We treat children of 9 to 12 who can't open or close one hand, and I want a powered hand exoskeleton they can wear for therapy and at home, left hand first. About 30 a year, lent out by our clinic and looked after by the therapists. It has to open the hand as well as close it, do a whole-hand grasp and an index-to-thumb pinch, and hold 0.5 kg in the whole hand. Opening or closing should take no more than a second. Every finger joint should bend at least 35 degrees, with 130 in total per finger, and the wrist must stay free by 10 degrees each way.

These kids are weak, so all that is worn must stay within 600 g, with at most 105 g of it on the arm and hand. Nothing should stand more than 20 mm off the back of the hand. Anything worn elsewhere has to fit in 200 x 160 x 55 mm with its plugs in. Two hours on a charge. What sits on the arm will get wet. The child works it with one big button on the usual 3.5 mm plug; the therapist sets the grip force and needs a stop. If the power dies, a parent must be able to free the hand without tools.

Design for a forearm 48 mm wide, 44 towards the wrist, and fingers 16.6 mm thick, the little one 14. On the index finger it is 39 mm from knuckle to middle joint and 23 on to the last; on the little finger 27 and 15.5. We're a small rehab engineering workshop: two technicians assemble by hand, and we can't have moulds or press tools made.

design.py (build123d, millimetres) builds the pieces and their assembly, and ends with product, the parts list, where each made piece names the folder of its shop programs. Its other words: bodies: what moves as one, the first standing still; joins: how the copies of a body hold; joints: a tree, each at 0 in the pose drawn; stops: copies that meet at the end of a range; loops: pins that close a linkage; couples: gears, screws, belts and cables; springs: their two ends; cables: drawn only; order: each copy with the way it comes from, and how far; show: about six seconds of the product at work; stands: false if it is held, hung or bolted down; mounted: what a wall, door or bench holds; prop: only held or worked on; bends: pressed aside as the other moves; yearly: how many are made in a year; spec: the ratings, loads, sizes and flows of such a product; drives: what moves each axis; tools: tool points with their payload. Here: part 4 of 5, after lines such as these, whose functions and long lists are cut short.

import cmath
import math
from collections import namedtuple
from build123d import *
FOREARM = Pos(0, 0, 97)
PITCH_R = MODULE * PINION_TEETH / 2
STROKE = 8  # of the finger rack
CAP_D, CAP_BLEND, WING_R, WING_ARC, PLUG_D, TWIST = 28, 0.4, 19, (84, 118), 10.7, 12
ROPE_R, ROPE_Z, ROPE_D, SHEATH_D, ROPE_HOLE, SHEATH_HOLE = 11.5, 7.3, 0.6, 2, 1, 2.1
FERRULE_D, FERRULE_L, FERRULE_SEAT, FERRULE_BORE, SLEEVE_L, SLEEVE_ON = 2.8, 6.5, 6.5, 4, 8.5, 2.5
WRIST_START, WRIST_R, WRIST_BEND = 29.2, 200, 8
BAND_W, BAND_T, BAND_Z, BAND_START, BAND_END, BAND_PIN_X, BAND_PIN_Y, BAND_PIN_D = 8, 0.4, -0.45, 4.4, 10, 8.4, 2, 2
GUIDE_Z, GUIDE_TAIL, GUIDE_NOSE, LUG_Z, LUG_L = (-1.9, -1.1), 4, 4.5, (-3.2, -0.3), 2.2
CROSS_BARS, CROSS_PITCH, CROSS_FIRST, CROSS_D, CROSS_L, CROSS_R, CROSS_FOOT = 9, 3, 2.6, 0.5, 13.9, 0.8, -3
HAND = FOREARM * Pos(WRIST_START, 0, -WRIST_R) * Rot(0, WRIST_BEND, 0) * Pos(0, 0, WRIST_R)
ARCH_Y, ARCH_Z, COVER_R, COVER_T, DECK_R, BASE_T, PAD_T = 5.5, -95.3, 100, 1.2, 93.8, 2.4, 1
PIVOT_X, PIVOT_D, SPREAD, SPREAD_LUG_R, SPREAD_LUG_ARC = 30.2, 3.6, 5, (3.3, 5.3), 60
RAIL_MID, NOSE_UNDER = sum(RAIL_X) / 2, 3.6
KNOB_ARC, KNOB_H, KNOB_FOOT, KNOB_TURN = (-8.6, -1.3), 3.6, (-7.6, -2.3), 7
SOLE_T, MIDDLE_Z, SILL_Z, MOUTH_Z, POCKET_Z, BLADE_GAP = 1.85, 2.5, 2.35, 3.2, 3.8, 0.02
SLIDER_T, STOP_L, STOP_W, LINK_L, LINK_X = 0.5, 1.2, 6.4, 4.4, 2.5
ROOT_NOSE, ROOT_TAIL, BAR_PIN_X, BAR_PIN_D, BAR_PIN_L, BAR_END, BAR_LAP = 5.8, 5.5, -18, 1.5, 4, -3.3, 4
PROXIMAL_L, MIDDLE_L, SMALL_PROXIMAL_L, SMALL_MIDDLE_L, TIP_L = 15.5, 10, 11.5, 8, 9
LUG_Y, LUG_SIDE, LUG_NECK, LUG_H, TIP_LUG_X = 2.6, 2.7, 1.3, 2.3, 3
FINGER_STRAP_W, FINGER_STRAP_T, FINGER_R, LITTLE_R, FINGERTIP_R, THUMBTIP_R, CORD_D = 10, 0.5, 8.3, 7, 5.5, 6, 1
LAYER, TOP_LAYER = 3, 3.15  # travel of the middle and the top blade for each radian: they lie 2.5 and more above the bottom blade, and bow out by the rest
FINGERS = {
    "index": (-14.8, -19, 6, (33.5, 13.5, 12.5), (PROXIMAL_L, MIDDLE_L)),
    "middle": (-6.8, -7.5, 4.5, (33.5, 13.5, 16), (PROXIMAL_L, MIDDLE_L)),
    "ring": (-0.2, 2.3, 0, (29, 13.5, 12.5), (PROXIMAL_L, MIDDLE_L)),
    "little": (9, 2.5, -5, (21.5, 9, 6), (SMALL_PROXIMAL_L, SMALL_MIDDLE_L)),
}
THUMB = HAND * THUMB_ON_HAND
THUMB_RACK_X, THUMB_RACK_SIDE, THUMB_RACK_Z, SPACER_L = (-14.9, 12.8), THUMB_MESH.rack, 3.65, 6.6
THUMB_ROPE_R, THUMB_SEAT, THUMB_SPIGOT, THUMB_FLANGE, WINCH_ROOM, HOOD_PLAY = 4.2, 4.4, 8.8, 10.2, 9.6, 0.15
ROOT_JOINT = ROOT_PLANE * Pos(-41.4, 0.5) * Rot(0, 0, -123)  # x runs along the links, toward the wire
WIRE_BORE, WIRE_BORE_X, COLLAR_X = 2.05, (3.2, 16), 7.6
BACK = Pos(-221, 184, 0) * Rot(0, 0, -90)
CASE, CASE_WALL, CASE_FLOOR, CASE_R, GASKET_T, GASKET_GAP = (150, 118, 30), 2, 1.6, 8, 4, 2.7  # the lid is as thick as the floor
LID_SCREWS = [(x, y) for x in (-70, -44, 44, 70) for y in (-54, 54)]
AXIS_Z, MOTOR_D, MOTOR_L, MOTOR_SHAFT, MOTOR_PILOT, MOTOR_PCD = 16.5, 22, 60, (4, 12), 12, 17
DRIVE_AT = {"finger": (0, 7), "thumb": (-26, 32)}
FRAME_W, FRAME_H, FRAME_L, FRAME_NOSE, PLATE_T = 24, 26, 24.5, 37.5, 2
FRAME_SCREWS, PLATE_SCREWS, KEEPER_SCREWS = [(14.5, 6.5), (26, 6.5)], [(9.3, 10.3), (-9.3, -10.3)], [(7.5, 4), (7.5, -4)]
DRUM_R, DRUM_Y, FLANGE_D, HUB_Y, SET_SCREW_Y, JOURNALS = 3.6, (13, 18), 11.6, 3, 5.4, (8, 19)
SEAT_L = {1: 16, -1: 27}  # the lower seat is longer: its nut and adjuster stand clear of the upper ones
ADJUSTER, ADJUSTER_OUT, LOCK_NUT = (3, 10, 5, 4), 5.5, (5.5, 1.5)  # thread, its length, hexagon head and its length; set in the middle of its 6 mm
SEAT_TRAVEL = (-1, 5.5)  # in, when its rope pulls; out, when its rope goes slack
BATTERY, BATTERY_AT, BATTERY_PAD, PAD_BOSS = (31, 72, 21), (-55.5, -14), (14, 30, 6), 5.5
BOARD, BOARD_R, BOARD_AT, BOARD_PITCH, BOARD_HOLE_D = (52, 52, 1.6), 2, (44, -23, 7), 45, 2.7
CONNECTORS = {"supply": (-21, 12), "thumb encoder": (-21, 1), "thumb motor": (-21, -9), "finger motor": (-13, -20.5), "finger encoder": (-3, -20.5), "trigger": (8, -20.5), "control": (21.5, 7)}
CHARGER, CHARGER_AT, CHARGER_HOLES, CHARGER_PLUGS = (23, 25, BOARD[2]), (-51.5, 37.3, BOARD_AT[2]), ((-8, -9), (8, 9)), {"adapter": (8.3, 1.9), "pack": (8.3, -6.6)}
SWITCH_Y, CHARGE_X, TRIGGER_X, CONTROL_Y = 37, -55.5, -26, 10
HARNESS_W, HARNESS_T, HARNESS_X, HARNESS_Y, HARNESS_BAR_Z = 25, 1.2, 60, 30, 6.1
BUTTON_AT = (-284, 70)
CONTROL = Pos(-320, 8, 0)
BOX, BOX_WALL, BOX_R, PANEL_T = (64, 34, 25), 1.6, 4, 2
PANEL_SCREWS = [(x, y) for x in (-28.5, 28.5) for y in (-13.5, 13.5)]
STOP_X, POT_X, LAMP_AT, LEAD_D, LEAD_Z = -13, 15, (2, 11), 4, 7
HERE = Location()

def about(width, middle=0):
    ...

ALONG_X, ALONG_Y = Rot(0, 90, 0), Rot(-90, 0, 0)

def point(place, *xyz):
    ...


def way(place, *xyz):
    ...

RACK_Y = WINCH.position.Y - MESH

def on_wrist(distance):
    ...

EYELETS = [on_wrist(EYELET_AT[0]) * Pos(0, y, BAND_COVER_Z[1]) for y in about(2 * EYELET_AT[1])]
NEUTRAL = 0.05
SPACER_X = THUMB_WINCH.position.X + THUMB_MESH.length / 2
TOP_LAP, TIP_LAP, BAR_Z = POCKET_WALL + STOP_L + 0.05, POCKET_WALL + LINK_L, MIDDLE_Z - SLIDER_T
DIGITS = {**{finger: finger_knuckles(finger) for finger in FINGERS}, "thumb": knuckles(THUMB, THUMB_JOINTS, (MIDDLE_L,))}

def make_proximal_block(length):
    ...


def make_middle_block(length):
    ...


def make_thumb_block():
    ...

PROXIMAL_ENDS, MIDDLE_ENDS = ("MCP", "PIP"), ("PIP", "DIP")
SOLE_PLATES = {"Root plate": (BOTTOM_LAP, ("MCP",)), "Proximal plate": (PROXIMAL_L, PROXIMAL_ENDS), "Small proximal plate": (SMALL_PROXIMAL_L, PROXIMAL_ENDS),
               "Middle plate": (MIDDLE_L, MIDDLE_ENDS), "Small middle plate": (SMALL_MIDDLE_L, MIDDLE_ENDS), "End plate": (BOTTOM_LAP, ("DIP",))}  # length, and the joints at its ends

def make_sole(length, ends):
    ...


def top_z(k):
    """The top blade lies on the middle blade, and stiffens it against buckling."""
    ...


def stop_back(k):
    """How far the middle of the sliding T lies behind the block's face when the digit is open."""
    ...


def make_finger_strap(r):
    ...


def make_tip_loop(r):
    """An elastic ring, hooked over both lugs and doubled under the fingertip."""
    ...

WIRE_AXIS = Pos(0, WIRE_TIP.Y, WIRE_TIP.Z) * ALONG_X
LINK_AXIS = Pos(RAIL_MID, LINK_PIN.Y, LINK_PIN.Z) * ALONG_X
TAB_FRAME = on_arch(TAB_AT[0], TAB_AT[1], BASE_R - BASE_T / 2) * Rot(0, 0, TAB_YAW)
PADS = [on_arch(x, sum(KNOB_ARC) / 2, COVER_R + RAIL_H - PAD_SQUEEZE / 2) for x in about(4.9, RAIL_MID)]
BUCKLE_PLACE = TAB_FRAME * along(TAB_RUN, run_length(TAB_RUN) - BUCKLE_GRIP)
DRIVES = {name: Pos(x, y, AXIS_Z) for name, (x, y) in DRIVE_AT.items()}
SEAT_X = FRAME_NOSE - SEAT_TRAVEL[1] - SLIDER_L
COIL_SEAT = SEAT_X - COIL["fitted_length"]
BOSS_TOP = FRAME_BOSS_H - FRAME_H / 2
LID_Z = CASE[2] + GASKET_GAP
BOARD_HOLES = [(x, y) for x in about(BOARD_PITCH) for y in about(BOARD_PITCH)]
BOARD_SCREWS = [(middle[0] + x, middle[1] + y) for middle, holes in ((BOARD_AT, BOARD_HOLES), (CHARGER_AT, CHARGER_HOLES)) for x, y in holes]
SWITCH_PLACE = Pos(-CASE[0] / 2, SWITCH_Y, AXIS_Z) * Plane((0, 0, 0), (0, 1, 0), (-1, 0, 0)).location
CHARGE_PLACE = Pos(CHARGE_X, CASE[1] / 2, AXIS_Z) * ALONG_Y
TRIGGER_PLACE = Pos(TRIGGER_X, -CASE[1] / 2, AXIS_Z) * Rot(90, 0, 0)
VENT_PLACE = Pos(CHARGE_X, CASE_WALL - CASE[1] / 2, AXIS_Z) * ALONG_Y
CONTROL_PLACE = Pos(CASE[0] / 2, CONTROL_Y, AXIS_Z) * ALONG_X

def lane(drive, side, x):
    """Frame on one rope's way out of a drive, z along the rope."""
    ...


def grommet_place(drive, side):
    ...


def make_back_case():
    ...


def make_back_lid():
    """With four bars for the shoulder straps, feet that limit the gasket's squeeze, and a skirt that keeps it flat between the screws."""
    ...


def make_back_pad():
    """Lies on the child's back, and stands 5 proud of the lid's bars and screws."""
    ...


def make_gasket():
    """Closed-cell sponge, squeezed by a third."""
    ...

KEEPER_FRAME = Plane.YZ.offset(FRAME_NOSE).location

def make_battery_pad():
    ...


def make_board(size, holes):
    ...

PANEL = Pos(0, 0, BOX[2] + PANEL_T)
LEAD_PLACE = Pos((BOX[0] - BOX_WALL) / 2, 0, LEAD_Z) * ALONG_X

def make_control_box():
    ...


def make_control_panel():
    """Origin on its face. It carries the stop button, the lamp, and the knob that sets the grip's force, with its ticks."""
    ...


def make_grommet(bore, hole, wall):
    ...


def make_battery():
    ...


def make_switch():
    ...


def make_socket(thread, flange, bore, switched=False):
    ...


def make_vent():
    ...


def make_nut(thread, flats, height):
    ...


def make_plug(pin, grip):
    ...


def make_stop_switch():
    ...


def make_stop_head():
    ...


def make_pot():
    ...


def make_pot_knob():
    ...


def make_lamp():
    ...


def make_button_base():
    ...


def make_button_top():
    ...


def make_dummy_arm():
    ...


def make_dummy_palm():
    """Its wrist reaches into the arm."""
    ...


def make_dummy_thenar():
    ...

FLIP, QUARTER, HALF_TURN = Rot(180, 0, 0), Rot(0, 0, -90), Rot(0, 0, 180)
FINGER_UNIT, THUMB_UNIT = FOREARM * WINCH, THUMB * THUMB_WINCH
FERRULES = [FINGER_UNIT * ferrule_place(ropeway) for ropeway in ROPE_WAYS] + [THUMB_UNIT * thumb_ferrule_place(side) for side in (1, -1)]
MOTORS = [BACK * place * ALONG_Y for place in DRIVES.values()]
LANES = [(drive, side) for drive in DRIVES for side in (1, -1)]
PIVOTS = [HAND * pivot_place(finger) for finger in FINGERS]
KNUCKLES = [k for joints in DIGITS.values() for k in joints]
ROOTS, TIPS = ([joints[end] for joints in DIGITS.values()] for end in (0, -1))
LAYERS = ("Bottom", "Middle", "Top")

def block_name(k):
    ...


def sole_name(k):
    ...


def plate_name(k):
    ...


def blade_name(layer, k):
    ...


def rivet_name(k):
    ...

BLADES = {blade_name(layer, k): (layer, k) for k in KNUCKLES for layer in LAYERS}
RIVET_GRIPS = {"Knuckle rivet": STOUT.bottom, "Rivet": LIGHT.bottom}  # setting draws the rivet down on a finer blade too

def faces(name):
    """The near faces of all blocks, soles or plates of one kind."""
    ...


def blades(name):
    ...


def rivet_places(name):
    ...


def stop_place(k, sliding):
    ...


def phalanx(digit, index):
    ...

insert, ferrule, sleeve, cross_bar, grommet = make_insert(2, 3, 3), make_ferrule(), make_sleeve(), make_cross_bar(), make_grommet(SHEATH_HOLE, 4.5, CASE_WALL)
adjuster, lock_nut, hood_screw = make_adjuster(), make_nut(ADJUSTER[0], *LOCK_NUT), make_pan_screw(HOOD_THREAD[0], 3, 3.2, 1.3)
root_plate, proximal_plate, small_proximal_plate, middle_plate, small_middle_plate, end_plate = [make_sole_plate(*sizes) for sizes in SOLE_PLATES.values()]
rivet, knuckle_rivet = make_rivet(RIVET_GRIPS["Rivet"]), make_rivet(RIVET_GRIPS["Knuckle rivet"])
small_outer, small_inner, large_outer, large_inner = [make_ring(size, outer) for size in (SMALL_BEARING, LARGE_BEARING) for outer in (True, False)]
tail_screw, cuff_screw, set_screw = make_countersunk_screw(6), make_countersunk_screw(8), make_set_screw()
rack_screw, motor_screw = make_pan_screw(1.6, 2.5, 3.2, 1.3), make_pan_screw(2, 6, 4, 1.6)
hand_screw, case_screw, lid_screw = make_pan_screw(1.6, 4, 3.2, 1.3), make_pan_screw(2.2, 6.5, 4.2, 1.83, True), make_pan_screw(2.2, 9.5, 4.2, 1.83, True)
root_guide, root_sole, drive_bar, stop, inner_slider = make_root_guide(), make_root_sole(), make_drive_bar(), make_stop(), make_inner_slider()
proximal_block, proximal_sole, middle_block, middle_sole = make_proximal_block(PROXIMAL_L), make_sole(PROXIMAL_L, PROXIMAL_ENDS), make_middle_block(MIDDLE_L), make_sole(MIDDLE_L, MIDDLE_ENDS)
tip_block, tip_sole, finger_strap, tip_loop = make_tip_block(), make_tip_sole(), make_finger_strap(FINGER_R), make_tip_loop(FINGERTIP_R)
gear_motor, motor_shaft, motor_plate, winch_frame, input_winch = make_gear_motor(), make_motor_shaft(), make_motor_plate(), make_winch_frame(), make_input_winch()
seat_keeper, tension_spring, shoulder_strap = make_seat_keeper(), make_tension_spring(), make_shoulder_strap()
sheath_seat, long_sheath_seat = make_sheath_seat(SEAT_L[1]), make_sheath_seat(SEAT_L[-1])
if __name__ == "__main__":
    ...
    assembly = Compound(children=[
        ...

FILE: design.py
        *[place * proximal_sole for place in faces("Proximal sole")],  # Proximal sole
        *[place * middle_block for place in faces("Middle block")],  # Middle block
        *[place * middle_sole for place in faces("Middle sole")],  # Middle sole
        *[place * tip_block for place in faces("Tip block")],  # Tip block
        *[place * tip_sole for place in faces("Tip sole")],  # Tip sole
        DIGITS["little"][0].far * make_proximal_block(SMALL_PROXIMAL_L),  # Small proximal block-1
        DIGITS["little"][0].far * make_sole(SMALL_PROXIMAL_L, PROXIMAL_ENDS),  # Small proximal sole-1
        DIGITS["little"][1].far * make_middle_block(SMALL_MIDDLE_L),  # Small middle block-1
        DIGITS["little"][1].far * make_sole(SMALL_MIDDLE_L, MIDDLE_ENDS),  # Small middle sole-1
        DIGITS["thumb"][0].far * make_thumb_block(),  # Thumb block-1
        *[k.near * HALF_TURN * root_plate for k in ROOTS[:-1]],  # Root plate
        *[place * proximal_plate for place in faces("Proximal plate")],  # Proximal plate
        *[place * middle_plate for place in faces("Middle plate")],  # Middle plate
        DIGITS["little"][0].far * small_proximal_plate,  # Small proximal plate-1
        DIGITS["little"][1].far * small_middle_plate,  # Small middle plate-1
        *[place * end_plate for place in faces("End plate") + [THUMB * HALF_TURN]],  # End plate
        *[place * knuckle_rivet for place in rivet_places("Knuckle rivet")],  # Knuckle rivet
        *[place * rivet for place in rivet_places("Rivet")],  # Rivet
        *[stop_place(k, sliding) * stop for sliding in (True, False) for k in KNUCKLES],  # Blade stop
        *[place * Pos(0, 0, BAR_Z) * inner_slider for place in [k.near * Pos(LINK_X - k.before, 0) for k in KNUCKLES if k.before] + [k.far * Pos(TIP_LAP - LINK_L / 2, 0) for k in TIPS]],  # Inner slider
        *blades("Bottom blade 33.5"),  # Bottom blade 33.5
        *blades("Bottom blade 29"),  # Bottom blade 29
        *blades("Bottom blade 21.5"),  # Bottom blade 21.5
        *blades("Bottom blade 13.5"),  # Bottom blade 13.5
        *blades("Bottom blade 9"),  # Bottom blade 9
        *blades("Bottom blade 16"),  # Bottom blade 16
        *blades("Bottom blade 12.5"),  # Bottom blade 12.5
        *blades("Bottom blade 6"),  # Bottom blade 6
        *blades("Thumb bottom blade MCP"),  # Thumb bottom blade MCP
        *blades("Thumb bottom blade IP"),  # Thumb bottom blade IP
        *blades("Middle blade MCP 33.5"),  # Middle blade MCP 33.5
        *blades("Middle blade MCP 29"),  # Middle blade MCP 29
        *blades("Middle blade MCP 21.5"),  # Middle blade MCP 21.5
        *blades("Middle blade PIP 13.5"),  # Middle blade PIP 13.5
        *blades("Middle blade PIP 9"),  # Middle blade PIP 9
        *blades("Middle blade DIP 16"),  # Middle blade DIP 16
        *blades("Middle blade DIP 12.5"),  # Middle blade DIP 12.5
        *blades("Middle blade DIP 6"),  # Middle blade DIP 6
        *blades("Thumb middle blade MCP"),  # Thumb middle blade MCP
        *blades("Thumb middle blade IP"),  # Thumb middle blade IP
        *blades("Top blade MCP 33.5"),  # Top blade MCP 33.5
        *blades("Top blade MCP 29"),  # Top blade MCP 29
        *blades("Top blade MCP 21.5"),  # Top blade MCP 21.5
        *blades("Top blade PIP 13.5"),  # Top blade PIP 13.5
        *blades("Top blade PIP 9"),  # Top blade PIP 9
        *blades("Top blade DIP 16"),  # Top blade DIP 16
        *blades("Top blade DIP 12.5"),  # Top blade DIP 12.5
        *blades("Top blade DIP 6"),  # Top blade DIP 6
        *blades("Thumb top blade MCP"),  # Thumb top blade MCP
        *blades("Thumb top blade IP"),  # Thumb top blade IP
        *[place * Pos(PROXIMAL_L / 2, 0, 0) * finger_strap for place in faces("Proximal block")],  # Finger strap
        DIGITS["little"][0].far * Pos(SMALL_PROXIMAL_L / 2, 0, 0) * make_finger_strap(LITTLE_R),  # Small finger strap-1
        *[place * Pos(TIP_LUG_X, 0, 0) * tip_loop for place in faces("Tip block")[:-1]],  # Tip loop
        DIGITS["thumb"][1].far * Pos(TIP_LUG_X, 0, 0) * make_tip_loop(THUMBTIP_R),  # Thumb loop-1
        BACK * make_back_case(),  # Back case-1
        BACK * Pos(0, 0, CASE[2] + (GASKET_GAP - GASKET_T) / 2) * make_gasket(),  # Gasket-1
        BACK * Pos(0, 0, LID_Z) * make_back_lid(),  # Back lid-1
        BACK * Pos(0, 0, LID_Z + CASE_FLOOR) * make_back_pad(),  # Back pad-1
        *[BACK * Pos(x, y, LID_Z + CASE_FLOOR) * lid_screw for x, y in LID_SCREWS],  # Lid screw
        *[BACK * Pos(0, y, LID_Z + HARNESS_BAR_Z) * shoulder_strap for y in (-HARNESS_Y, HARNESS_Y)],  # Shoulder strap
        *[place * gear_motor for place in MOTORS],  # Gear motor
        *[place * motor_shaft for place in MOTORS],  # Motor shaft
        *[place * motor_plate for place in MOTORS],  # Motor plate
        *[place * Pos(0, y, PLATE_T) * motor_screw for place in MOTORS for y in about(MOTOR_PCD)],  # Motor screw
        *[place * input_winch for place in MOTORS],  # Input winch
        *[place * Pos(MOTOR_SHAFT[0] / 2 + 2.5, 0, SET_SCREW_Y) * ALONG_X * set_screw for place in MOTORS],  # Set screw
        *[place * Pos(0, 0, z) * large_outer for place in MOTORS for z in JOURNALS],  # Winch bearing outer
        *[place * Pos(0, 0, z) * large_inner for place in MOTORS for z in JOURNALS],  # Winch bearing inner
        *[BACK * place * winch_frame for place in DRIVES.values()],  # Winch frame
        *[place * Pos(x, -z, 0) * FLIP * case_screw for place in MOTORS for x, z in PLATE_SCREWS],  # Plate screw
        *[BACK * lane(*rope, COIL_SEAT) * tension_spring for rope in LANES],  # Tension spring
        *[BACK * lane(drive, 1, SEAT_X) * sheath_seat for drive in DRIVES],  # Sheath seat
        *[BACK * lane(drive, -1, SEAT_X) * long_sheath_seat for drive in DRIVES],  # Long sheath seat
        *[BACK * lane(drive, side, SEAT_X + SEAT_L[side]) * lock_nut for drive, side in LANES],  # Lock nut
        *[BACK * lane(drive, side, SEAT_X + SEAT_L[side] + ADJUSTER_OUT) * adjuster for drive, side in LANES],  # Adjuster
        *[BACK * place * KEEPER_FRAME * seat_keeper for place in DRIVES.values()],  # Seat keeper
        *[BACK * place * KEEPER_FRAME * Pos(y, z, PLATE_T) * case_screw for place in DRIVES.values() for y, z in KEEPER_SCREWS],  # Keeper screw
        *[BACK * place * Pos(x, y, BOSS_TOP + PLATE_T) * case_screw for place in DRIVES.values() for x, y in FRAME_SCREWS],  # Frame screw
        *[BACK * grommet_place(*rope) * grommet for rope in LANES],  # Grommet
        BACK * Pos(*BATTERY_AT, CASE_FLOOR) * make_battery(),  # Battery-1
        BACK * Pos(*BATTERY_AT, (CASE_FLOOR + BATTERY[2] + LID_Z - PAD_BOSS - BATTERY_PAD[2]) / 2) * make_battery_pad(),  # Battery pad-1
        BACK * Pos(*BOARD_AT) * make_board(BOARD, BOARD_HOLES),  # Control board-1
        BACK * Pos(*CHARGER_AT) * make_board(CHARGER, CHARGER_HOLES),  # Charger board-1
        BACK * VENT_PLACE * make_vent(),  # Vent-1
        *[BACK * Pos(x, y, BOARD_AT[2] + BOARD[2]) * case_screw for x, y in BOARD_SCREWS],  # Board screw
        BACK * SWITCH_PLACE * make_switch(),  # Power switch-1
        BACK * CHARGE_PLACE * make_socket(8, 10, 5.6, True),  # Charge socket-1
        BACK * CHARGE_PLACE * Pos(0, 0, -CASE_WALL - 4) * make_nut(8, 13, 4),  # Charge socket nut-1
        BACK * TRIGGER_PLACE * make_socket(6, 8, 3.5),  # Trigger socket-1
        BACK * TRIGGER_PLACE * Pos(0, 0, -CASE_WALL - 2) * make_nut(6, 8, 2),  # Trigger socket nut-1
        BACK * TRIGGER_PLACE * make_plug(3.5, 7),  # Trigger plug-1
        BACK * CONTROL_PLACE * make_socket(8, 10, 5.6),  # Control socket-1
        BACK * CONTROL_PLACE * Pos(0, 0, -CASE_WALL - 4) * make_nut(8, 13, 4),  # Control socket nut-1
        BACK * CONTROL_PLACE * make_plug(5.6, 9),  # Control plug-1
        CONTROL * make_control_box(),  # Control box-1
        CONTROL * PANEL * make_control_panel(),  # Control panel-1
        *[CONTROL * PANEL * Pos(x, y) * case_screw for x, y in PANEL_SCREWS],  # Panel screw
        CONTROL * LEAD_PLACE * make_grommet(LEAD_D, LEAD_D + 2.5, BOX_WALL),  # Lead grommet-1
        CONTROL * PANEL * Pos(STOP_X, 0) * make_stop_switch(),  # Stop switch-1
        CONTROL * PANEL * Pos(STOP_X, 0) * make_stop_head(),  # Stop head-1
        CONTROL * PANEL * Pos(STOP_X, 0, -PANEL_T - 3) * make_nut(16, 19, 3),  # Stop nut-1
        CONTROL * PANEL * Pos(POT_X, 0) * make_pot(),  # Force pot-1
        CONTROL * PANEL * Pos(POT_X, 0) * make_nut(7, 10, 2),  # Pot nut-1
        CONTROL * PANEL * Pos(POT_X, 0) * make_pot_knob(),  # Force knob-1
        CONTROL * PANEL * Pos(*LAMP_AT, -PANEL_T - 1) * make_lamp(),  # Lamp-1
        Pos(*BUTTON_AT) * make_button_base(),  # Button base-1
        Pos(*BUTTON_AT, 9) * make_button_top(),  # Button top-1
        HERE * make_dummy_arm(),  # Dummy arm-1
        HAND * make_dummy_palm(),  # Dummy palm-1
        THUMB * make_dummy_thenar(),  # Dummy thenar-1
        phalanx("index", 0),  # Dummy index proximal-1
        phalanx("index", 1),  # Dummy index middle-1
        phalanx("index", 2),  # Dummy index distal-1
        phalanx("middle", 0),  # Dummy middle proximal-1
        phalanx("middle", 1),  # Dummy middle middle-1
        phalanx("middle", 2),  # Dummy middle distal-1
        phalanx("ring", 0),  # Dummy ring proximal-1
        phalanx("ring", 1),  # Dummy ring middle-1
        phalanx("ring", 2),  # Dummy ring distal-1
        phalanx("little", 0),  # Dummy little proximal-1
        phalanx("little", 1),  # Dummy little middle-1
        phalanx("little", 2),  # Dummy little distal-1
        phalanx("thumb", 0),  # Dummy thumb proximal-1
        phalanx("thumb", 1),  # Dummy thumb distal-1
    ])


# ---------------------------------------------------------------- product

def at(place, *xyz):
    return [round(v, 3) for v in point(place, *(xyz or (0, 0, 0)))]


def toward(place, *xyz):
    return [round(v, 6) for v in way(place, *xyz)]


def copies(name, *numbers):
    return [f"{name}-{n}" for n in numbers]


def each(name, count):
    return copies(name, *range(1, count + 1))


def ones(*names):
    return [f"{name}-1" for name in names]


def numbered(names):
    return [f"{name}-{names[: n + 1].count(name)}" for n, name in enumerate(names)]


def put(names, place=HERE, side=(0, 0, 1), travel=30, **more):
    return {"put": [names] if isinstance(names, str) else names, "from": toward(place, *side), "travel": travel, **more}


def start(*names):
    return {"put": list(names)}


def lay(name, how="tied"):
    return {"put": [name], "in_place": how}


def group(name, *steps):
    return {"group": name, "steps": list(steps)}


def hinge(name, on, moves, place, axis, span=None, **more):
    return {"name": name, "type": "hinge", "on": on, "moves": moves, "at": at(place), "axis": toward(place, *axis), **({"range": list(span)} if span else {}), **more}


def made(material, finish, *names, **more):
    return {name: {"folder": name.lower().replace(" ", "_").replace(".", "_"), "material": material, "finish": finish, **more} for name in names}


def pole(k, height, beyond):
    """The point about which the two ends of a blade swing against each other. It lies so high over the bottom blade, and its far end slides on by beyond."""
    rest, turn, slide = math.radians(k.rest), 0.9 * math.radians(k.flexion), 0.9 * beyond
    chord = lambda a: k.span * (1 - cmath.exp(-1j * a)) / (1j * a) if a else k.span
    swing = cmath.exp(-1j * turn)
    p = (chord(rest + turn) - swing * chord(rest) + cmath.exp(-1j * (rest + turn)) * slide - slide - height * turn) / (1 - swing)
    return k.near * Pos(p.real, 0, NEUTRAL + p.imag)


X, Y, Z, BACKWARD, ASIDE, DOWN = (1, 0, 0), (0, 1, 0), (0, 0, 1), (-1, 0, 0), (0, -1, 0), (0, 0, -1)

WRIST_RANGE, THUMB_TURN = (-15, 15), sum(k.flexion for k in DIGITS["thumb"]) * LAYER / PITCH_R
WRIST_PIVOT = FOREARM * on_wrist(WRIST_R * math.radians(WRIST_BEND) / 2) * Pos(0, 0, BAND_Z / 2)
BONES = {"MCP": "proximal", "PIP": "middle", "DIP": "distal", "IP": "distal"}
Parts = namedtuple("Parts", "block sole plate bottom middle top rivets")
RIVETS = numbered([rivet_name(k) for k in KNUCKLES for _ in range(2)])
PARTS = list(map(Parts, *[numbered([name(k) for k in KNUCKLES]) for name in (block_name, sole_name, plate_name)],
                 *[numbered([blade_name(layer, k) for k in KNUCKLES]) for layer in LAYERS], map(list, zip(RIVETS[::2], RIVETS[1::2]))))
SEATS = [f"{drive} {'upper' if side > 0 else 'lower'} seat" for drive, side in LANES]
SEAT_COPIES = numbered(["Sheath seat" if side > 0 else "Long sheath seat" for _, side in LANES])

bodies = {
    "frame": ones("Forearm plate"),
    "rack": ones("Finger rack", "Drive band") + each("Rack screw", 2),
    "finger winch": ["Finger winch-1", "Finger pinion-1", "Finger cross pin-1", "Pinion stub-1", "Main bearing inner-1", "Pinion bearing inner-1"],
    "hand": ones("Wrist spring", "Hand base", "Hand cover", "Hand pad", "Rail pin", "Palm strap", "Web tab", "Buckle", "Web strap", "Strap keeper", "Dummy palm")
    + each("Hand screw", 4) + each("Hand insert", 4) + each("Wrist dowel", 2),
    "band end": each("Band pin", 2),
    "band guide": ones("Band guide", "Band cover") + each("Cross bar", CROSS_BARS) + each("Eyelet", 2),
    "coupler": ones("Coupler"),
    "knob": ones("Slider knob") + each("Friction pad", 2),
    "link eye": ones("Link strip", "Link bush"),
    "thumb root": ones("Thumb bracket", "Root wire", "Wire sleeve", "Wire collar", "Link pin", "Thumb mesh block", "Side bar", "Thumb clip", "Clip web", "Thumb housing", "Thumb hood", "Dummy thenar")
    + [*each("Root link", 2), *each("Root rivet", 2), *each("Hood screw", 2), *copies("Pinion bearing outer", 2, 3), *copies("Ferrule", 3, 4), *copies("Sleeve", 3, 4)],
    "thumb winch": ["Thumb winch-1", "Thumb pinion-1", "Thumb cross pin-1", "Pinion stub-2", *copies("Pinion bearing inner", 2, 3)],
    **{f"{drive} motor": [f"Motor shaft-{n}", f"Input winch-{n}", f"Set screw-{n}", *copies("Winch bearing inner", 2 * n - 1, 2 * n)] for n, drive in enumerate(DRIVES, 1)},
    **{seat: [SEAT_COPIES[n - 1], f"Lock nut-{n}", f"Adjuster-{n}"] for n, seat in enumerate(SEATS, 1)},
}
joints = [
    {"name": "fingers", "type": "slide", "on": "frame", "moves": "rack", "at": at(FOREARM, 0, RACK_Y, 0), "axis": X, "range": [0, STROKE]},
    hinge("finger winch", "frame", "finger winch", FINGER_UNIT, Z),
    hinge("wrist", "frame", "hand", WRIST_PIVOT, Y, WRIST_RANGE, flexes="Wrist spring-1"),
    hinge("band", "rack", "band end", WRIST_PIVOT, Y, (-25, 25), flexes="Drive band-1"),
    hinge("band guide", "frame", "band guide", WRIST_PIVOT, Y, (-25, 25), flexes="Band guide-1"),
    {"name": "coupler", "type": "slide", "on": "hand", "moves": "coupler", "at": at(HAND, BAND_PIN_X, 0, 0), "axis": toward(HAND, *X), "range": [0, STROKE]},
    hinge("opposition slider", "hand", "knob", HAND * Pos(RAIL_MID, ARCH_Y, ARCH_Z), X, (0, KNOB_TURN), holds_by=["Friction pad-1", "Hand cover-1"]),
    hinge("opposition", "hand", "thumb root", HAND * WIRE_AXIS * Pos(0, 0, sum(WIRE_BORE_X) / 2), Z, (-2, 55)),
    hinge("link", "knob", "link eye", HAND * Pos(RAIL_MID, -25, 0.8), X, (-10, 70), flexes="Link strip-1"),  # the strip feeds 12 mm out of the rail's nose, and swings the thumb by 50 degrees
    hinge("thumb", "thumb root", "thumb winch", THUMB_UNIT, Z, (0, THUMB_TURN)),
    *[hinge(f"{drive} motor", "frame", f"{drive} motor", place, Z) for drive, place in zip(DRIVES, MOTORS)],
    *[{"name": seat, "type": "slide", "on": "frame", "moves": seat, "at": at(BACK * lane(*rope, SEAT_X)), "axis": toward(BACK, *X), "range": list(SEAT_TRAVEL), "holds_by": "load"} for seat, rope in zip(SEATS, LANES)],
]
springs = [{"copy": f"Tension spring-{n}", "from": ["frame", at(BACK * lane(*rope, COIL_SEAT))], "to": [seat, at(BACK * lane(*rope, SEAT_X))]} for n, (seat, rope) in enumerate(zip(SEATS, LANES), 1)]
loops = [{"between": ["thumb root", "link eye"], "at": at(HAND * LINK_AXIS), "axis": toward(HAND, *X)},
         {"between": ["hand", "band end"], "type": "slot", "at": at(HAND, BAND_PIN_X, 0, 0), "axis": Y, "along": toward(HAND, *X)},
         {"between": ["hand", "band guide"], "type": "slot", "at": at(HAND, GUIDE_NOSE, 0, sum(GUIDE_Z) / 2), "axis": Y, "along": toward(HAND, *X)}]
couples = [
    {"follows": "finger winch", "drive": "fingers", "ratio": math.degrees(1 / PITCH_R), "between": ["Finger pinion-1", "Finger rack-1"]},
    # The ropes wind from drum to drum; the first 1 mm under load goes into the sheaths' springs
    {"follows": "finger motor", "drive": "finger winch", "ratio": ROPE_R / DRUM_R, "cable": True},
    {"follows": "thumb motor", "drive": "thumb", "ratio": THUMB_ROPE_R / DRUM_R, "cable": True},
    {"follows": "coupler", "drive": "fingers", "ratio": 1, "between": ["Coupler-1", "Band pin-1"]},  # bending the wrist adds 0.008 mm a degree
]
stops = [
    *[{"joint": "fingers", "at": end, "between": ["Finger rack-1", "Forearm plate-1"]} for end in (0, STROKE)],
    {"joint": "opposition slider", "at": 0, "between": ["Slider knob-1", "Rail pin-1"]},
    {"joint": "opposition slider", "at": KNOB_TURN, "between": ["Slider knob-1", "Hand cover-1"]},
    {"joint": "thumb", "at": 0, "between": ["Rack spacer-1", "Thumb mesh block-1"]},
    {"joint": "thumb", "at": THUMB_TURN, "between": ["Thumb rack-1", "Thumb carrier-1"]},
    *[{"joint": seat, "at": end, "between": [SEAT_COPIES[n - 1], f"{piece}-{(n + 1) // 2}"]} for n, seat in enumerate(SEATS, 1) for end, piece in zip(SEAT_TRAVEL, ("Winch frame", "Seat keeper"))],
]
# Glue is retaining compound on bearings, pins and ferrules, contact adhesive on foam, rubber and tape, and toughened epoxy elsewhere. Welds are laser spots.
# Rack screws and set screws go in with thread locker.
joins = [
    *[[c, "Forearm plate-1", "press"] for c in each("Insert", 6)], *[[c, "Hand cover-1", "press"] for c in each("Hand insert", 4)],  # knurled and melted in
    *[[f"{a}-1", f"{b}-1", "glue"] for a, b in [
        ("Sheath clip", "Forearm plate"), ("Rear liner", "Rear cuff"), ("Front liner", "Front cuff"), ("Wing pad", "Front cuff"), ("Rear cuff strap", "Rear cuff"), ("Front cuff strap", "Front cuff"),
        ("Band guide", "Forearm floor"), ("Hand pad", "Hand base"), ("Web tab", "Hand base"), ("Buckle", "Web tab"), ("Link strip", "Slider knob"),
        ("Thumb bracket", "Thumb carrier"), ("Side bar", "Thumb carrier"), ("Thumb mesh block", "Carrier sole"), ("Link pin", "Carrier sole"), ("Clip web", "Thumb clip"),
        ("Finger mesh block", "Forearm floor"), ("Battery pad", "Back lid"), ("Back pad", "Back lid"), ("Lamp", "Control panel"), ("Vent", "Back case")]],
    *[[c, "Band guide-1", "glue"] for c in each("Cross bar", CROSS_BARS) + each("Eyelet", 2)], *[[c, "Band cover-1", "glue"] for c in each("Eyelet", 2)],
    *[[c, "Slider knob-1", "glue"] for c in each("Friction pad", 2)],
    ["Pinion stub-1", "Finger pinion-1", "glue"], ["Pinion stub-2", "Thumb pinion-1", "glue"], ["Cap plug-1", "Winch cap-1", "glue"], ["Winch cap-1", "Winch housing-1", "snap"],
    ["Winch cap-1", "Forearm plate-1", "snap"],  # a bayonet with a detent
    ["Main bearing outer-1", "Winch housing-1", "glue"], ["Main bearing inner-1", "Finger pinion-1", "glue"],
    *[[f"Pinion bearing outer-{n}", c, "glue"] for n, c in enumerate(ones("Winch cap", "Thumb housing", "Thumb hood"), 1)],
    ["Pinion bearing inner-2", "Thumb pinion-1", "glue"],  # the upper bearings slip on their journals, and come off with cap and hood
    *[[c, f"{unit} winch-1", "glue"] for unit in ("Finger", "Thumb") for c in ones(f"{unit} cross pin", f"{unit} pinion")],
    *[[f"Ferrule-{n}", "Winch housing-1" if n < 3 else "Thumb hood-1", "glue"] for n in range(1, 5)],
    *[[f"Sleeve-{n}", f"Ferrule-{n}", "press"] for n in range(1, 5)],
    *[[c, "Drive band-1", "weld"] for c in each("Band pin", 2)], *[[c, "Wrist spring-1", "weld"] for c in each("Wrist dowel", 2)],
    ["Rail pin-1", "Hand cover-1", "glue"], ["Thumb rack-1", "Rack spacer-1", "solder"], ["Link bush-1", "Link strip-1", "weld"],
    *[[c, "Wire sleeve-1", "weld"] for c in ones("Root wire") + each("Root link", 2)], ["Wire collar-1", "Root wire-1", "glue"],
    ["Web strap-1", "Palm strap-1", "sew"], ["Strap keeper-1", "Web strap-1", "sew"],
    ["Dummy thumb distal-1", "Thumb loop-1", "rests"], ["Dummy arm-1", "Rear liner-1", "rests"],  # straps and loops hold the limb against the module, here and at each finger
    *[[f"Winch bearing {ring}-{n}", f"{seat}-{(n + 1) // 2}", "glue"] for n in range(1, 5) for ring, seat in (("outer", "Winch frame"), ("inner", "Input winch"))],
    ["Power switch-1", "Back case-1", "snap"],
    *[[f"{name} plug-1", f"{name} socket-1", "press"] for name in ("Trigger", "Control")],  # held by the sockets' contact springs
    ["Web strap-1", "Buckle-1", "tie"], *[[c, "Back lid-1", "tie"] for c in each("Shoulder strap", 2)],  # round a bar and closed with hook and loop
]
digit_groups, sliders = [], iter(each("Inner slider", len(KNUCKLES) - len(DIGITS)))
STRAPS, TIP_LOOPS = each("Finger strap", 3) + ones("Small finger strap"), each("Tip loop", 4) + ones("Thumb loop")

for n, (digit, chain) in enumerate(DIGITS.items(), 1):
    numbers, frame = [KNUCKLES.index(k) + 1 for k in chain], chain[0].near
    parts, is_thumb = [PARTS[m - 1] for m in numbers], digit == "thumb"
    blocks = ["Thumb carrier-1" if is_thumb else f"Root guide-{n}", *[p.block for p in parts]]
    soles = ["Carrier sole-1" if is_thumb else f"Root sole-{n}", *[p.sole for p in parts]]
    plates = [f"End plate-{len(DIGITS) + 1}" if is_thumb else f"Root plate-{n}", *[p.plate for p in parts]]
    drive_end = ones("Rack spacer", "Thumb rack") if is_thumb else [f"Drive bar-{n}", f"Bar pin-{n}"]
    ends = [drive_end[0], *[next(sliders) for _ in chain[1:]], f"Inner slider-{len(KNUCKLES) - len(DIGITS) + n}"]  # what the middle blades are welded to
    links = [f"{digit} root", *[f"{digit} {BONES[k.name]}" for k in chain]]
    runners = [*[f"{digit} {k.name} slider" for k in chain], links[-1]]
    bodies[links[0]] = bodies.get(links[0], []) + [blocks[0], soles[0], plates[0]]
    joins += [[block, sole, "glue" if sole == "Carrier sole-1" else "snap"] for block, sole in zip(blocks, soles)]
    if not is_thumb:
        joints.append(hinge(f"{digit} spread", "hand", links[0], PIVOTS[n - 1], Z, (-SPREAD, SPREAD), holds_by="hand"))
        stops += [{"joint": f"{digit} spread", "at": end, "between": [soles[0], "Hand base-1"]} for end in (-SPREAD, SPREAD)]
        joins.append([STRAPS[n - 1], blocks[1], "glue"])
    backward, spine = [], [start(plates[0])]
    for i, (k, p, m) in enumerate(zip(chain, parts, numbers)):
        name, bone = f"{digit} {k.name}", f"Dummy {digit} {BONES[k.name]}-1"
        bottom, middle, top, tees = p.bottom, p.middle, p.top, copies("Blade stop", m, m + len(KNUCKLES))
        bodies[links[i]] += [bottom, p.rivets[0]]
        bodies[links[i + 1]] = [p.block, p.sole, p.plate, top, p.rivets[1], tees[1], bone]
        bodies[f"{name} stop"], bodies[runners[i]] = tees[:1], [*(ends[i : i + 1] if i else drive_end), middle]
        joins += [*[[rivet, c, "stake"] for side, rivet in enumerate(p.rivets, i) for c in (soles[side], plates[side], bottom)], *[[top, tee, "weld"] for tee in tees],
                  *[[bone, p.plate, "rests"]] * (not is_thumb), [middle, ends[i], "solder" if is_thumb and not i else "weld"], [middle, ends[i + 1], "weld"]]
        beyond = LAYER * math.radians(sum(later.flexion for later in chain[i + 1 :]))
        joints += [hinge(name, links[i], links[i + 1], pole(k, 0, 0), Y, (0, math.ceil(k.flexion + 0.5)), flexes=bottom),
                   hinge(f"{name} top blade", links[i + 1], f"{name} stop", pole(k, TOP_LAYER, 0), ASIDE, (-1, k.flexion + 2), flexes=top)]  # it bends with its joint, which its T stops
        backward.append(hinge(f"{name} middle blade", runners[i + 1], runners[i], pole(k, LAYER, beyond), ASIDE, (-2, k.flexion + 10), flexes=middle))
        runner_x = LINK_X - k.before if i else SPACER_X + SPACER_L / 2 if is_thumb else BAR_PIN_X
        loops += [{"between": [links[i], body], "type": "slot", "at": at(k.near, x, 0, z), "axis": toward(k.near, *Y), "along": toward(k.near, *X)}
                  for body, x, z in ((f"{name} stop", -stop_back(k), top_z(k)), (runners[i], runner_x, MIDDLE_Z))]
        # The shares of the free hand; on an object the joints share the stroke as they yield
        drive, stroke, pair = ("thumb", THUMB_TURN, ones("Thumb rack", "Thumb pinion")) if is_thumb else ("coupler", STROKE, [ends[0], "Coupler-1"])
        couples.append({"follows": name, "drive": drive, "ratio": k.flexion / stroke, "between": pair})
        spine += [*[put(c, k.near) for c in (bottom, "@thumb root" if is_thumb and not i else soles[i])],
                  put([before.rivets[1] for before in parts[:i][-1:]] + p.rivets[:1], k.near), put(p.plate, k.far, DOWN)]
        digit_groups.append(group(f"{name} top blade", start(top), put(tees, k.near)))
    joints += backward[::-1]
    bodies[links[1]] += STRAPS[n - 1 : n]
    bodies[links[-1]] += [ends[-1], TIP_LOOPS[n - 1]]
    chain_steps = [step for i, (k, p) in enumerate(zip(chain, parts)) for step in (put(p.middle, k.near, DOWN if is_thumb and not i else Z), put(ends[i + 1], k.far, DOWN))]
    digit_groups += [
        group(f"{digit} middle blade", start(ends[0]), *[put("Thumb rack-1", frame)] * is_thumb, *chain_steps),
        group(digit, *spine, put(soles[-1], chain[-1].far), put(parts[-1].rivets[1], chain[-1].far), put(f"@{digit} middle blade", frame),
              *[put(f"@{digit} {k.name} top blade", k.near) for k in chain], put("@carrier" if is_thumb else blocks[0], frame), *[put(p.block, k.far) for k, p in zip(chain, parts)]),
    ]


def bearing(kind, n):
    return [f"{kind} bearing outer-{n}", f"{kind} bearing inner-{n}"]


def sheath_ends(*numbers):
    return [put(f"{name}-{n}", FERRULES[n - 1]) for n in numbers for name in ("Ferrule", "Sleeve")]


def drive_group(n):
    pair = (2 * n - 1, 2 * n)
    return [
        group(f"input winch {n}", start(f"Input winch-{n}"), put(bearing("Winch", pair[0]), BACK, ASIDE), put(bearing("Winch", pair[1]), BACK, Y)),
        group(f"drive {n}", start(f"Gear motor-{n}", f"Motor shaft-{n}"), put(f"Motor plate-{n}", BACK, Y), put(copies("Motor screw", *pair), BACK, Y), put(f"@input winch {n}", BACK, Y),
              put(f"Set screw-{n}", BACK, X), put(f"Winch frame-{n}", BACK, Y, 40), put(copies("Plate screw", *pair), BACK, ASIDE, 80),
              *[put(names, BACK, X, 40) for names in (copies("Tension spring", *pair), SEAT_COPIES[2 * n - 2 : 2 * n])], put(f"Seat keeper-{n}", BACK, X), put(copies("Keeper screw", *pair), BACK, X),
              *[put(copies(name, *pair), BACK, X) for name in ("Lock nut", "Adjuster")]),
    ]


BONE_COPIES = [[f"Dummy {digit} {BONES[k.name]}-1" for k in chain] for digit, chain in DIGITS.items()]
# Each rope is laid into its output winch before the cap or hood goes on, and threaded through sheath, grommet, adjuster and frame. It is knotted in the input winch's bore
# and wound on while its drive lies on the bench; once that is screwed in, the adjuster sets the tension, and a spanner from above locks its nut
order = [
    group("bracket", start("Thumb bracket-1"), put("Root link-1", THUMB * ROOT_JOINT), put("Root link-2", THUMB * ROOT_JOINT, DOWN), put(each("Root rivet", 2), THUMB * ROOT_JOINT),
          put("Wire sleeve-1", THUMB * ROOT_JOINT, X), put("Root wire-1", THUMB * ROOT_JOINT, X)),
    group("thumb root", start("Carrier sole-1"), put("Thumb mesh block-1", THUMB)),
    group("carrier", start("Thumb carrier-1"), put("Side bar-1", THUMB, Y), put("@bracket", THUMB, BACKWARD)),
    *digit_groups,
    group("rack", start("Finger rack-1"), put("Drive band-1", side=DOWN), put(each("Rack screw", 2), side=DOWN), put(each("Band pin", 2), HAND)),
    group("link", start("Link strip-1"), put("Link bush-1", HAND, X)),
    group("knob", start("Slider knob-1"), put(each("Friction pad", 2), HAND * PADS[0], DOWN)),
    group("wrist spring", start("Wrist spring-1"), put(each("Wrist dowel", 2), HAND)),
    group("cover", start("Hand cover-1"), put(each("Hand insert", 4), HAND, DOWN),
          put("@knob", HAND, Y, 40, turn={"at": at(HAND, 0, ARCH_Y, ARCH_Z), "axis": toward(HAND, *BACKWARD), "angle": 20}), put("Rail pin-1", HAND, BACKWARD)),
    group("cap", start("Winch cap-1"), put(bearing("Pinion", 1)), put("Cap plug-1")),
    group("finger unit", start("Winch housing-1"), put(bearing("Main", 1), side=DOWN), put("Finger winch-1"), put("Finger pinion-1", side=DOWN), put("Pinion stub-1", side=DOWN), put("Finger cross pin-1", side=Y),
          *sheath_ends(1, 2)),
    group("plate", start("Forearm plate-1"), put(each("Insert", 6), side=DOWN), put("Sheath clip-1", side=DOWN), put("@finger unit"),
          put("@cap", turn={"at": at(FINGER_UNIT), "axis": Z, "angle": TWIST})),
    group("fingers", start("Coupler-1"), *[put(f"@{finger}", place, X) for finger, place in zip(FINGERS, PIVOTS)]),
    group("hood", start("Thumb hood-1"), put(bearing("Pinion", 3), THUMB, DOWN)),
    group("thumb unit", start("Thumb housing-1"), put(bearing("Pinion", 2), THUMB, DOWN), put("Thumb pinion-1", THUMB, DOWN), put("Pinion stub-2", THUMB, DOWN), put("Thumb winch-1", THUMB),
          put("Thumb cross pin-1", THUMB, Y), put("@hood", THUMB), put(each("Hood screw", 2), THUMB, DOWN), *sheath_ends(3, 4)),
    group("hand module", start("Forearm floor-1"), put("Finger mesh block-1"), put("Band guide-1"), put("@rack"), put("Band cover-1"), put(each("Eyelet", 2), FOREARM * EYELETS[0]),
          put(each("Cross bar", CROSS_BARS)), put("@wrist spring"), put("@plate"), put(each("Tail screw", 2), side=DOWN), put(ones("Rear cuff", "Front cuff"), side=DOWN), put(each("Cuff screw", 4), side=DOWN, travel=40),
          put("Rear liner-1", side=DOWN, travel=40), put("Front liner-1", side=DOWN, travel=40), put("Wing pad-1", side=Y),
          put("Hand base-1", HAND, DOWN), put("@fingers", HAND), *[put(f"Bar pin-{n}", place) for n, place in enumerate(PIVOTS, 1)],
          put("Wire collar-1", HAND), put("@thumb", HAND, BACKWARD, 15), put("@cover", HAND), put(each("Hand screw", 4), HAND, DOWN), lay("@link", "threaded"),
          put("Link pin-1", HAND, X), put("Web tab-1", HAND * TAB_FRAME, X), put("Buckle-1", HAND * BUCKLE_PLACE, X), put("Hand pad-1", HAND, DOWN),
          put("@thumb unit", THUMB), lay("Thumb clip-1"), put("Clip web-1", THUMB)),
    *drive_group(1), *drive_group(2),
    group("lid", start("Back lid-1"), put("Battery pad-1", side=DOWN), put("Back pad-1"), *[lay(c, "threaded") for c in each("Shoulder strap", 2)]),
    group("back module", start("Back case-1"), put("Vent-1", BACK, Y, 10), put("Charge socket-1", BACK, Y), put("Charge socket nut-1", BACK, ASIDE, 12),
          {"put": ["Charger board-1"], "path": [[0, 0, 4.5], [5 * v for v in toward(BACK, *ASIDE)], [0, 0, 40]]},  # down beside the socket's tabs, then under them
          put("Control board-1", travel=40), put(each("Board screw", len(BOARD_SCREWS)), travel=40), put(each("Grommet", 4), BACK, X), put("Power switch-1", BACK, BACKWARD),
          put("Trigger socket-1", BACK, ASIDE), put("Trigger socket nut-1", BACK, Y, 14), put("Control socket-1", BACK, X), put("Control socket nut-1", BACK, BACKWARD, 12),
          put("@drive 1", travel=40), put("@drive 2", travel=40), put(each("Frame screw", 4), travel=40),
          put("Battery-1", travel=40), put("Gasket-1"), put("@lid"), put(each("Lid screw", len(LID_SCREWS)))),
    group("panel", start("Control panel-1"), put(ones("Stop switch", "Stop head")), put("Stop nut-1", side=DOWN), put("Force pot-1", side=DOWN), put("Pot nut-1"), put("Force knob-1"), put("Lamp-1", side=DOWN)),
    group("control unit", start("Control box-1"), put("Lead grommet-1", side=X), put("@panel", travel=40), put(each("Panel screw", len(PANEL_SCREWS)))),
    group("dummy", start("Dummy arm-1"), put("Dummy palm-1", side=X), put("Dummy thenar-1", side=ASIDE), *[put(c, k.far, X) for chain, bones in zip(DIGITS.values(), BONE_COPIES) for k, c in zip(chain, bones)]),
    start("@dummy"), put("@hand module", travel=60),
    *[lay(c) for c in ones("Rear cuff strap", "Front cuff strap", "Palm strap", "Strap keeper", "Web strap") + STRAPS + TIP_LOOPS],
    put("@back module", side=Y, travel=60), put("Trigger plug-1", BACK, ASIDE), put(ones("Button base", "Button top")), put("Control plug-1", BACK, X), put("@control unit"),
]


def cable(d, finish, *stations):
    """Stations are (body, point) or (body, point, direction)."""
    spots = [Vector(station[1]) for station in stations]
    ways = [Vector(s[2]) if len(s) > 2 else (spots[min(n + 1, len(spots) - 1)] - spots[n]).normalized() + (spots[n] - spots[max(n - 1, 0)]).normalized() if 0 < n < len(spots) - 1
            else spots[n or 1] - spots[(n or 1) - 1] for n, s in enumerate(stations)]
    return {"d": d, "finish": finish, "through": [[s[0], [round(v, 2) for v in p], [round(v, 3) for v in w.normalized()]] for s, p, w in zip(stations, spots, ways)]}


def station(body, place, z=0, sense=1):
    """On the z axis of a frame."""
    return body, at(place, 0, 0, z), toward(place, 0, 0, sense)


def wire(d, finish, *points):
    return cable(d, finish, *[("frame", at(BACK, *p[:3]), *[toward(BACK, *w) for w in p[3:]]) for p in points])


# Each sheath's way from the back module down the arm: first in its black jacket, then bare. It is lined with PTFE. The rope in it is a pre-stretched UHMWPE braid that breaks at 530 N,
# 6.8 times its 78 N, and bears a drum of 11 times its thickness
SHEATH_WAYS = [
    ([(-194, 62, 62), (-174, 8, 101), (-128, -9, 105), (-94, -7.3, 104.5), (-69, -2, 104.5), (-54, 0.4, 105)], [(-40, 2, 105.3)]),
    ([(-197, 60, 57), (-176, 5, 100), (-128, -11.2, 105), (-94, -9.5, 104.3), (-69, -4.2, 104.3), (-54, -1.6, 104.2)], [(-39, 0.2, 103.9)]),
    ([(-170, 62, 62), (-160, 14, 99), (-133, -3, 102), (-103, -10.4, 100.3), (-81.5, -13.5, 100), (-56, -20.6, 96), (-31.5, -26.9, 96)], [(-12, -28.9, 96), (9, -29.3, 96), (28.6, -32.6, 95.5), (43, -38.5, 93)]),
    ([(-173, 60, 57), (-162, 12, 98), (-134, -5.2, 102), (-103, -12.6, 100.3), (-81.5, -15.7, 100), (-56, -22.8, 96), (-31.5, -29.1, 96)], [(-12, -31.1, 96), (9, -31.5, 96), (28, -34.8, 95), (41.5, -40.3, 91)]),
]
cables = []
for n, (rope, ferrule_at, (jacketed, bare)) in enumerate(zip(LANES, FERRULES, SHEATH_WAYS)):
    drive, outlet, unit = rope[0], BACK * lane(*rope, 0), "frame" if n < 2 else "thumb root"
    seat_floor, wall = SEAT_X + SEAT_L[rope[1]] + ADJUSTER_OUT + 1.1, CASE[0] / 2 + 3 - DRIVE_AT[drive][0]
    route = cable(SHEATH_D, "black rubber", station(SEATS[n], outlet, seat_floor), station("frame", outlet, wall), *[("frame", p) for p in jacketed + bare],
                  station(unit, ferrule_at, FERRULE_L + SLEEVE_L - 1, -1), station(unit, ferrule_at, FERRULE_L - FERRULE_BORE + 0.1, -1))["through"]
    cables += [{"d": SHEATH_D, "finish": "black rubber", "through": route[: len(jacketed) + 2]}, {"d": SHEATH_D - 0.2, "finish": "stainless steel", "through": route[len(jacketed) + 1 :]},
               cable(ROPE_D, "white plastic", station(f"{drive} motor", outlet), *route, station(f"{drive} winch", ferrule_at, -(FERRULE_SEAT if n < 2 else THUMB_SEAT), -1))]

# Supply rails
#   11.1 V: the 3S pack (4 A from its protection), through the rocker switch and a 2.5 A fuse on the board. Its return runs through the charge socket's break contact:
#   with a plug in that socket the board and both drives are dead.
#   Charging: a 15 V adapter, through the socket to J1 of the charger board, which has a fuse and a diode against reversal. Its LTC4007 and P-channel switch give 0.5 A and 12.3 V at most
#   to the pack's charge lead on J2, only while the pack's thermistor reads 0 to 50 C, and for 3 hours at most.
#   Motor rail, 1.8 A: from the fuse out through J8 and the control unit's lead to the stop button's closed contact, and back. The button, a pulled plug or a broken lead cuts both drives.
#   5 V, 0.1 A: a regulator on the board, for the controller, both encoders and the force knob.
#   Finger motor and thumb motor: one DRV8870 each. Two cores reach each motor from J2 and J3, and a four-core lead each encoder from J6 and J7.
#   The controller sets their current limit from its DAC. A grasp ends at the force knob's setting, 0.35 to 0.9 A; the ropes' friction takes 0.26 A.
#   It opens at the knob's setting too, but at 0.5 A at most, and takes for the open stop the place where the encoder stands still at that current.
#   A short press of the button closes the fingers alone onto the opposed thumb, which stays straight: a pinch. A long press closes the thumb too: a grasp.
#   Control unit: six cores from J8, for the stop button's loop, the knob's three ends and the lamp. Push button: a two-core lead with a plug, through the trigger socket to an input at J4.
PLUG_TOP, OVER = BOARD_AT[2] + BOARD[2] + 6, CASE[2] - 0.4
PLUGS = {name: (BOARD_AT[0] + x, BOARD_AT[1] + y) for name, (x, y) in CONNECTORS.items()}
BATTERY_END = (BATTERY_AT[0], BATTERY_AT[1] + BATTERY[1] / 2 + 0.1)
SWITCH_TAB, CORES = -CASE[0] / 2 + 16.5, ((-1, "red plastic"), (1, "black plastic"))
CONTROL_CORES = [*[("red plastic", STOP_X + x, 0, BOX[2] + PANEL_T - 21.5) for x in about(6)], *[("white plastic", POT_X, y, BOX[2] - 10.5) for y in (-2.5, 0, 2.5)],
                 *[("black plastic", LAMP_AT[0] + x, LAMP_AT[1], BOX[2] - 4.5) for x in about(2.5)]]
SOCKET_TAB, SOCKET_END = 2.95, CASE[1] / 2 - 12.5
MOTOR_END = {drive: y - MOTOR_L - 0.1 for drive, (_, y) in DRIVE_AT.items()}


def to_plug(name, shift=0):
    x, y = PLUGS[name]
    return (x - 8, y + shift, OVER - 1.5), (x, y + shift, PLUG_TOP, DOWN)


def to_charger(name, shift):
    x, y = CHARGER_PLUGS[name]
    return CHARGER_AT[0] + x, CHARGER_AT[1] + y + shift, PLUG_TOP, DOWN


def from_battery(x, z):
    return BATTERY_END[0] + x, BATTERY_END[1], z, Y


cables += [
    wire(1.3, "red plastic", from_battery(3, 16), (SWITCH_TAB + 4, SWITCH_Y - 7.5, AXIS_Z), (SWITCH_TAB, SWITCH_Y - 3.5, AXIS_Z, BACKWARD)),
    wire(1.3, "red plastic", (SWITCH_TAB, SWITCH_Y + 3.5, AXIS_Z, X), (-48, 36, 24), (-44, 24, OVER), (-26, 6, OVER), (0, -3, OVER), *to_plug("supply", 1.25)),
    wire(1.3, "black plastic", from_battery(6, 20), (-50, 32, 21), (-51.5, 41, 17.5), (CHARGE_X + SOCKET_TAB, SOCKET_END, AXIS_Z, Y)),
    wire(1.3, "black plastic", (CHARGE_X, SOCKET_END, AXIS_Z + SOCKET_TAB, ASIDE), (-53, 38, 24), (-43, 25, OVER - 2), (-27, 3, OVER), (0, -5.5, OVER), *to_plug("supply", -1.25)),
    *[wire(0.9, finish, (CHARGE_X + side * SOCKET_TAB, SOCKET_END + 0.5, AXIS_Z + 0.9, Z), (-48.5 + side, 44 + side, 24 - side), to_charger("adapter", side)) for side, finish in CORES],
    *[wire(0.9, finish, from_battery(11 + y / 2, 20), (-43.6, 27 + y / 2, 20.5 + y / 2), to_charger("pack", y)) for y, finish in ((-2, "black plastic"), (0, "white plastic"), (2, "red plastic"))],
    *[wire(1.1, finish, (MOTOR_D / 2 - 0.4, MOTOR_END["finger"] + 5 + y, AXIS_Z, X), (17, MOTOR_END["finger"] + 8 + y, 21), (PLUGS["finger motor"][0] + y, PLUGS["finger motor"][1], PLUG_TOP, DOWN)) for y, finish in CORES],
    wire(2.2, "grey plastic", (MOTOR_D / 2 - 0.4, MOTOR_END["finger"] + 2, AXIS_Z, X), (19, -47.5, 18), (32, -47, 24), (*PLUGS["finger encoder"], PLUG_TOP, DOWN)),
    *[wire(1.1, finish, (DRIVE_AT["thumb"][0] + 5 + y, MOTOR_END["thumb"], AXIS_Z, ASIDE), (-17, y - 34, 23), (-10, y - 33, OVER), (0, y - 32, OVER), *to_plug("thumb motor", y)) for y, finish in CORES],
    wire(2.2, "grey plastic", (DRIVE_AT["thumb"][0], MOTOR_END["thumb"], AXIS_Z, ASIDE), (-23, -35, 23), (-14, -28, OVER), (0, -23, OVER), *to_plug("thumb encoder")),
    *[wire(0.9, "white plastic", (TRIGGER_X + x, 12.5 - CASE[1] / 2, AXIS_Z, Y), (TRIGGER_X + x + 5, -42, 24), (-11, -42 - x / 2, OVER), (10, -44 - x / 2, OVER), *to_plug("trigger", -x / 2)) for x in (-1.95, 1.95)],
    wire(3, "grey plastic", (CASE[0] / 2 - 9.1, CONTROL_Y, AXIS_Z, BACKWARD), (53, 2, 22), (58, -11, 27), (*PLUGS["control"], PLUG_TOP + 1, DOWN)),
    cable(LEAD_D, "black rubber", station("frame", BACK * CONTROL_PLACE, 18), ("frame", (-222, 55, 3)), ("frame", (-248, 18, 2.5)), station("frame", CONTROL * LEAD_PLACE, 4, -1), station("frame", CONTROL * LEAD_PLACE, -5, -1)),
    *[cable(0.9, finish, station("frame", CONTROL * LEAD_PLACE, -5, -1), ("frame", at(CONTROL, x + 4, y, z - 1.5)), ("frame", at(CONTROL, x, y, z), Z)) for finish, x, y, z in CONTROL_CORES],
    cable(2.5, "black rubber", station("frame", BACK * TRIGGER_PLACE, 18), ("frame", (-316, 188, 4)), ("frame", (-308, 130, 1.5)), ("frame", (BUTTON_AT[0] - 16.5, BUTTON_AT[1] + 28.6, 2), (0.5, -0.87, 0))),
]

PINCH = 7.2  # the stroke at which the index fingertip meets the tip of the opposed, straight thumb
GREEN, SKIN, BLACK, STEEL = "#3db920 plastic", "#e6cdb4 plastic", "#1c1c1e plastic", "stainless steel"
SPRING_STEEL = "stainless spring steel 301"
MOTOR = {"bought": "22 mm planetary gear motor 12 V, 0.28 Nm at 160 rpm, 0.9 A, with encoder", "material": "steel", "finish": "steel"}
MOTOR_THREADS = [{"male": False, "d": 2, "pitch": 0.4, "from": [0, y, 0], "to": [0, y, -4.5]} for y in about(MOTOR_PCD)]
BUTTON = {"bought": "assistive push button 65 mm, normally open", "material": "ABS"}
STOP_BUTTON = {"bought": "latching stop button 16 mm, normally closed, 3 A", "material": "ABS"}
POT = {"bought": "9 mm potentiometer 10k, M7x0.75, with pointer knob"}
A2 = {"material": "stainless steel 304", "finish": STEEL}  # the hand module may get wet
NICKEL = {"material": "brass", "finish": "nickel"}

product = {
    "name": "Pediatric hand exoskeleton",
    "yearly": 30,
    "pieces": {
        **made("PA12", GREEN, "Forearm floor", "Forearm plate", "Sheath clip", "Rear cuff", "Front cuff", "Winch housing", "Hand base", "Hand cover", "Coupler", "Slider knob",
               "Thumb carrier", "Carrier sole", "Root guide", "Root sole", *map(block_name, KNUCKLES), *map(sole_name, KNUCKLES)),
        **made("PA12", "white plastic", "Winch cap", "Finger winch", "Thumb winch"),
        **made("PA12", BLACK, "Cap plug", "Clip web", "Buckle", "Back case", "Back lid", "Winch frame", "Control box"),
        **made("PA12", "yellow plastic", "Control panel"),
        **made("PA12", "#3a302c plastic", "Band guide", flexible=True),
        **made(SPRING_STEEL, STEEL, *BLADES, "Wrist spring", "Link strip", flexible=True),  # the blades at the hardest temper, C1900
        **made(SPRING_STEEL, STEEL, "Web tab", "Root wire", "Root link", "Thumb bracket", "Cross bar", *SOLE_PLATES),
        **made(SPRING_STEEL, "#6b5850 paint", "Drive band", "Band cover", flexible=True),  # the colour is a PTFE coat
        **made("stainless steel 304", STEEL, "Blade stop", "Inner slider", "Drive bar", "Wire sleeve", "Wire collar", "Side bar", "Thumb mesh block", "Link bush"),
        **made("stainless steel 304", STEEL, *RIVET_GRIPS, set=True),
        **made("stainless steel 420", STEEL, "Finger pinion", "Thumb pinion", "Finger rack"),  # hardened: 150 N puts 240 MPa on a tooth's root, and 1700 on its flank
        **made("phosphor bronze", "brass", "Thumb rack"),
        **made("phosphor bronze", "bronze", "Finger mesh block"),
        **made("brass C360", "brass", "Ferrule"),
        **made("brass C260", "brass", "Rack spacer"),
        **made("aluminium 6061-T6", "aluminium", "Thumb housing", "Thumb hood", "Input winch", "Sheath seat", "Long sheath seat"),
        **made("aluminium 5052-H32", "aluminium", "Motor plate", "Seat keeper"),
        **made("stainless steel 304", STEEL, "Tension spring"),
        **made("foam", BLACK, "Rear liner", "Front liner", "Wing pad", "Hand pad", "Battery pad", "Back pad"),
        **made("foam", BLACK, "Gasket"),  # silicone sponge
        **made("fabric", BLACK, "Rear cuff strap", "Front cuff strap", "Finger strap", "Small finger strap", "Web strap", "Shoulder strap"),
        **made("rubber EPDM", BLACK, "Palm strap", "Friction pad"),
        **made("FR4", "green", "Control board", "Charger board"),
        "Sleeve": {"bought": "strain relief sleeve for 2 mm cable", "material": "rubber", "finish": "black rubber", "grams": 0.1},
        "Strap keeper": {"bought": "elastic keeper loop for 6 mm webbing", "material": "rubber", "finish": "black rubber", "grams": 0.05},
        "Tip loop": {"bought": "silicone O-ring 25 x 1", "material": "silicone", "finish": "#4a403c plastic", "grams": 0.1},
        "Thumb loop": {"bought": "silicone O-ring 28 x 1", "material": "silicone", "finish": "#4a403c plastic", "grams": 0.1},
        "Thumb clip": {"bought": "EPDM O-ring 16 x 1.2", "material": "rubber EPDM", "finish": "black rubber", "grams": 0.1},
        "Grommet": {"bought": "rubber grommet 2 x 4.5 x 2", "material": "rubber", "finish": "black rubber", "grams": 0.1},
        "Lead grommet": {"bought": "gripping rubber grommet 4 x 6.5 x 1.6", "material": "rubber", "finish": "black rubber", "grams": 0.2},
        "Adjuster": {"bought": "hexagon head barrel adjuster M3x10 for a 2 mm sheath", **NICKEL, "grams": 0.9, "threads": [{"male": True, "d": 3, "pitch": 0.5, "from": [0, 0, 0], "to": [0, 0, -ADJUSTER[1]]}]},

        "Lock nut": {"bought": "ISO4035 M3"},
        "Insert": {"bought": "INSERT M2x3"},
        "Tail screw": {"bought": "ISO10642 M2x6", **A2},
        "Cuff screw": {"bought": "ISO10642 M2x8", **A2},
        "Rack screw": {"bought": "ISO7045 M1.6x2.5", **A2},
        "Motor screw": {"bought": "ISO7045 M2x6"},
        "Set screw": {"bought": "ISO4026 M3x3"},
        "Hand insert": {"bought": "INSERT M1.6x2.5"},
        "Hand screw": {"bought": "ISO7045 M1.6x4", **A2},
        "Hood screw": {"bought": "ISO7045 M1.6x3", **A2},
        "Root rivet": {"bought": "RIVET 1x1.8", **A2},
        "Eyelet": {"bought": "flanged eyelet 1.5 x 1.8", **NICKEL, "grams": 0.02},
        "Lid screw": {"bought": "TAPPING 2.2x9.5"},
        **{name: {"bought": "TAPPING 2.2x6.5"} for name in ("Plate screw", "Keeper screw", "Frame screw", "Board screw", "Panel screw")},
        **{name: {"bought": f"ISO2338 {size}", **A2} for name, size in (("Thumb cross pin", "1.2x6"), ("Link pin", "1.2x6"), ("Rail pin", "1.5x8"), ("Bar pin", "1.5x4"), ("Band pin", "2x5"), ("Wrist dowel", "2x5"))},
        "Pinion stub": {"bought": "hardened stainless dowel pin 2 x 4", "material": "stainless steel 420", "finish": STEEL, "grams": 0.1},
        "Finger cross pin": {"bought": "hardened stainless dowel pin 1.2 x 12", "material": "stainless steel 420", "finish": STEEL, "grams": 0.1},
        **{f"Main bearing {ring}": {"bought": "open stainless ball bearing MR93, 3 x 9 x 2.5", "material": "stainless steel 420", "finish": STEEL, "grams": 0.35} for ring in ("outer", "inner")},
        **{f"Pinion bearing {ring}": {"bought": "open stainless ball bearing 618/3, 3 x 7 x 2", "material": "stainless steel 420", "finish": STEEL, "grams": 0.16} for ring in ("outer", "inner")},
        **{f"Winch bearing {ring}": {"bought": "ball bearing 6700 ZZ, 10 x 15 x 4", "material": "steel", "finish": "steel", "grams": 0.9} for ring in ("outer", "inner")},
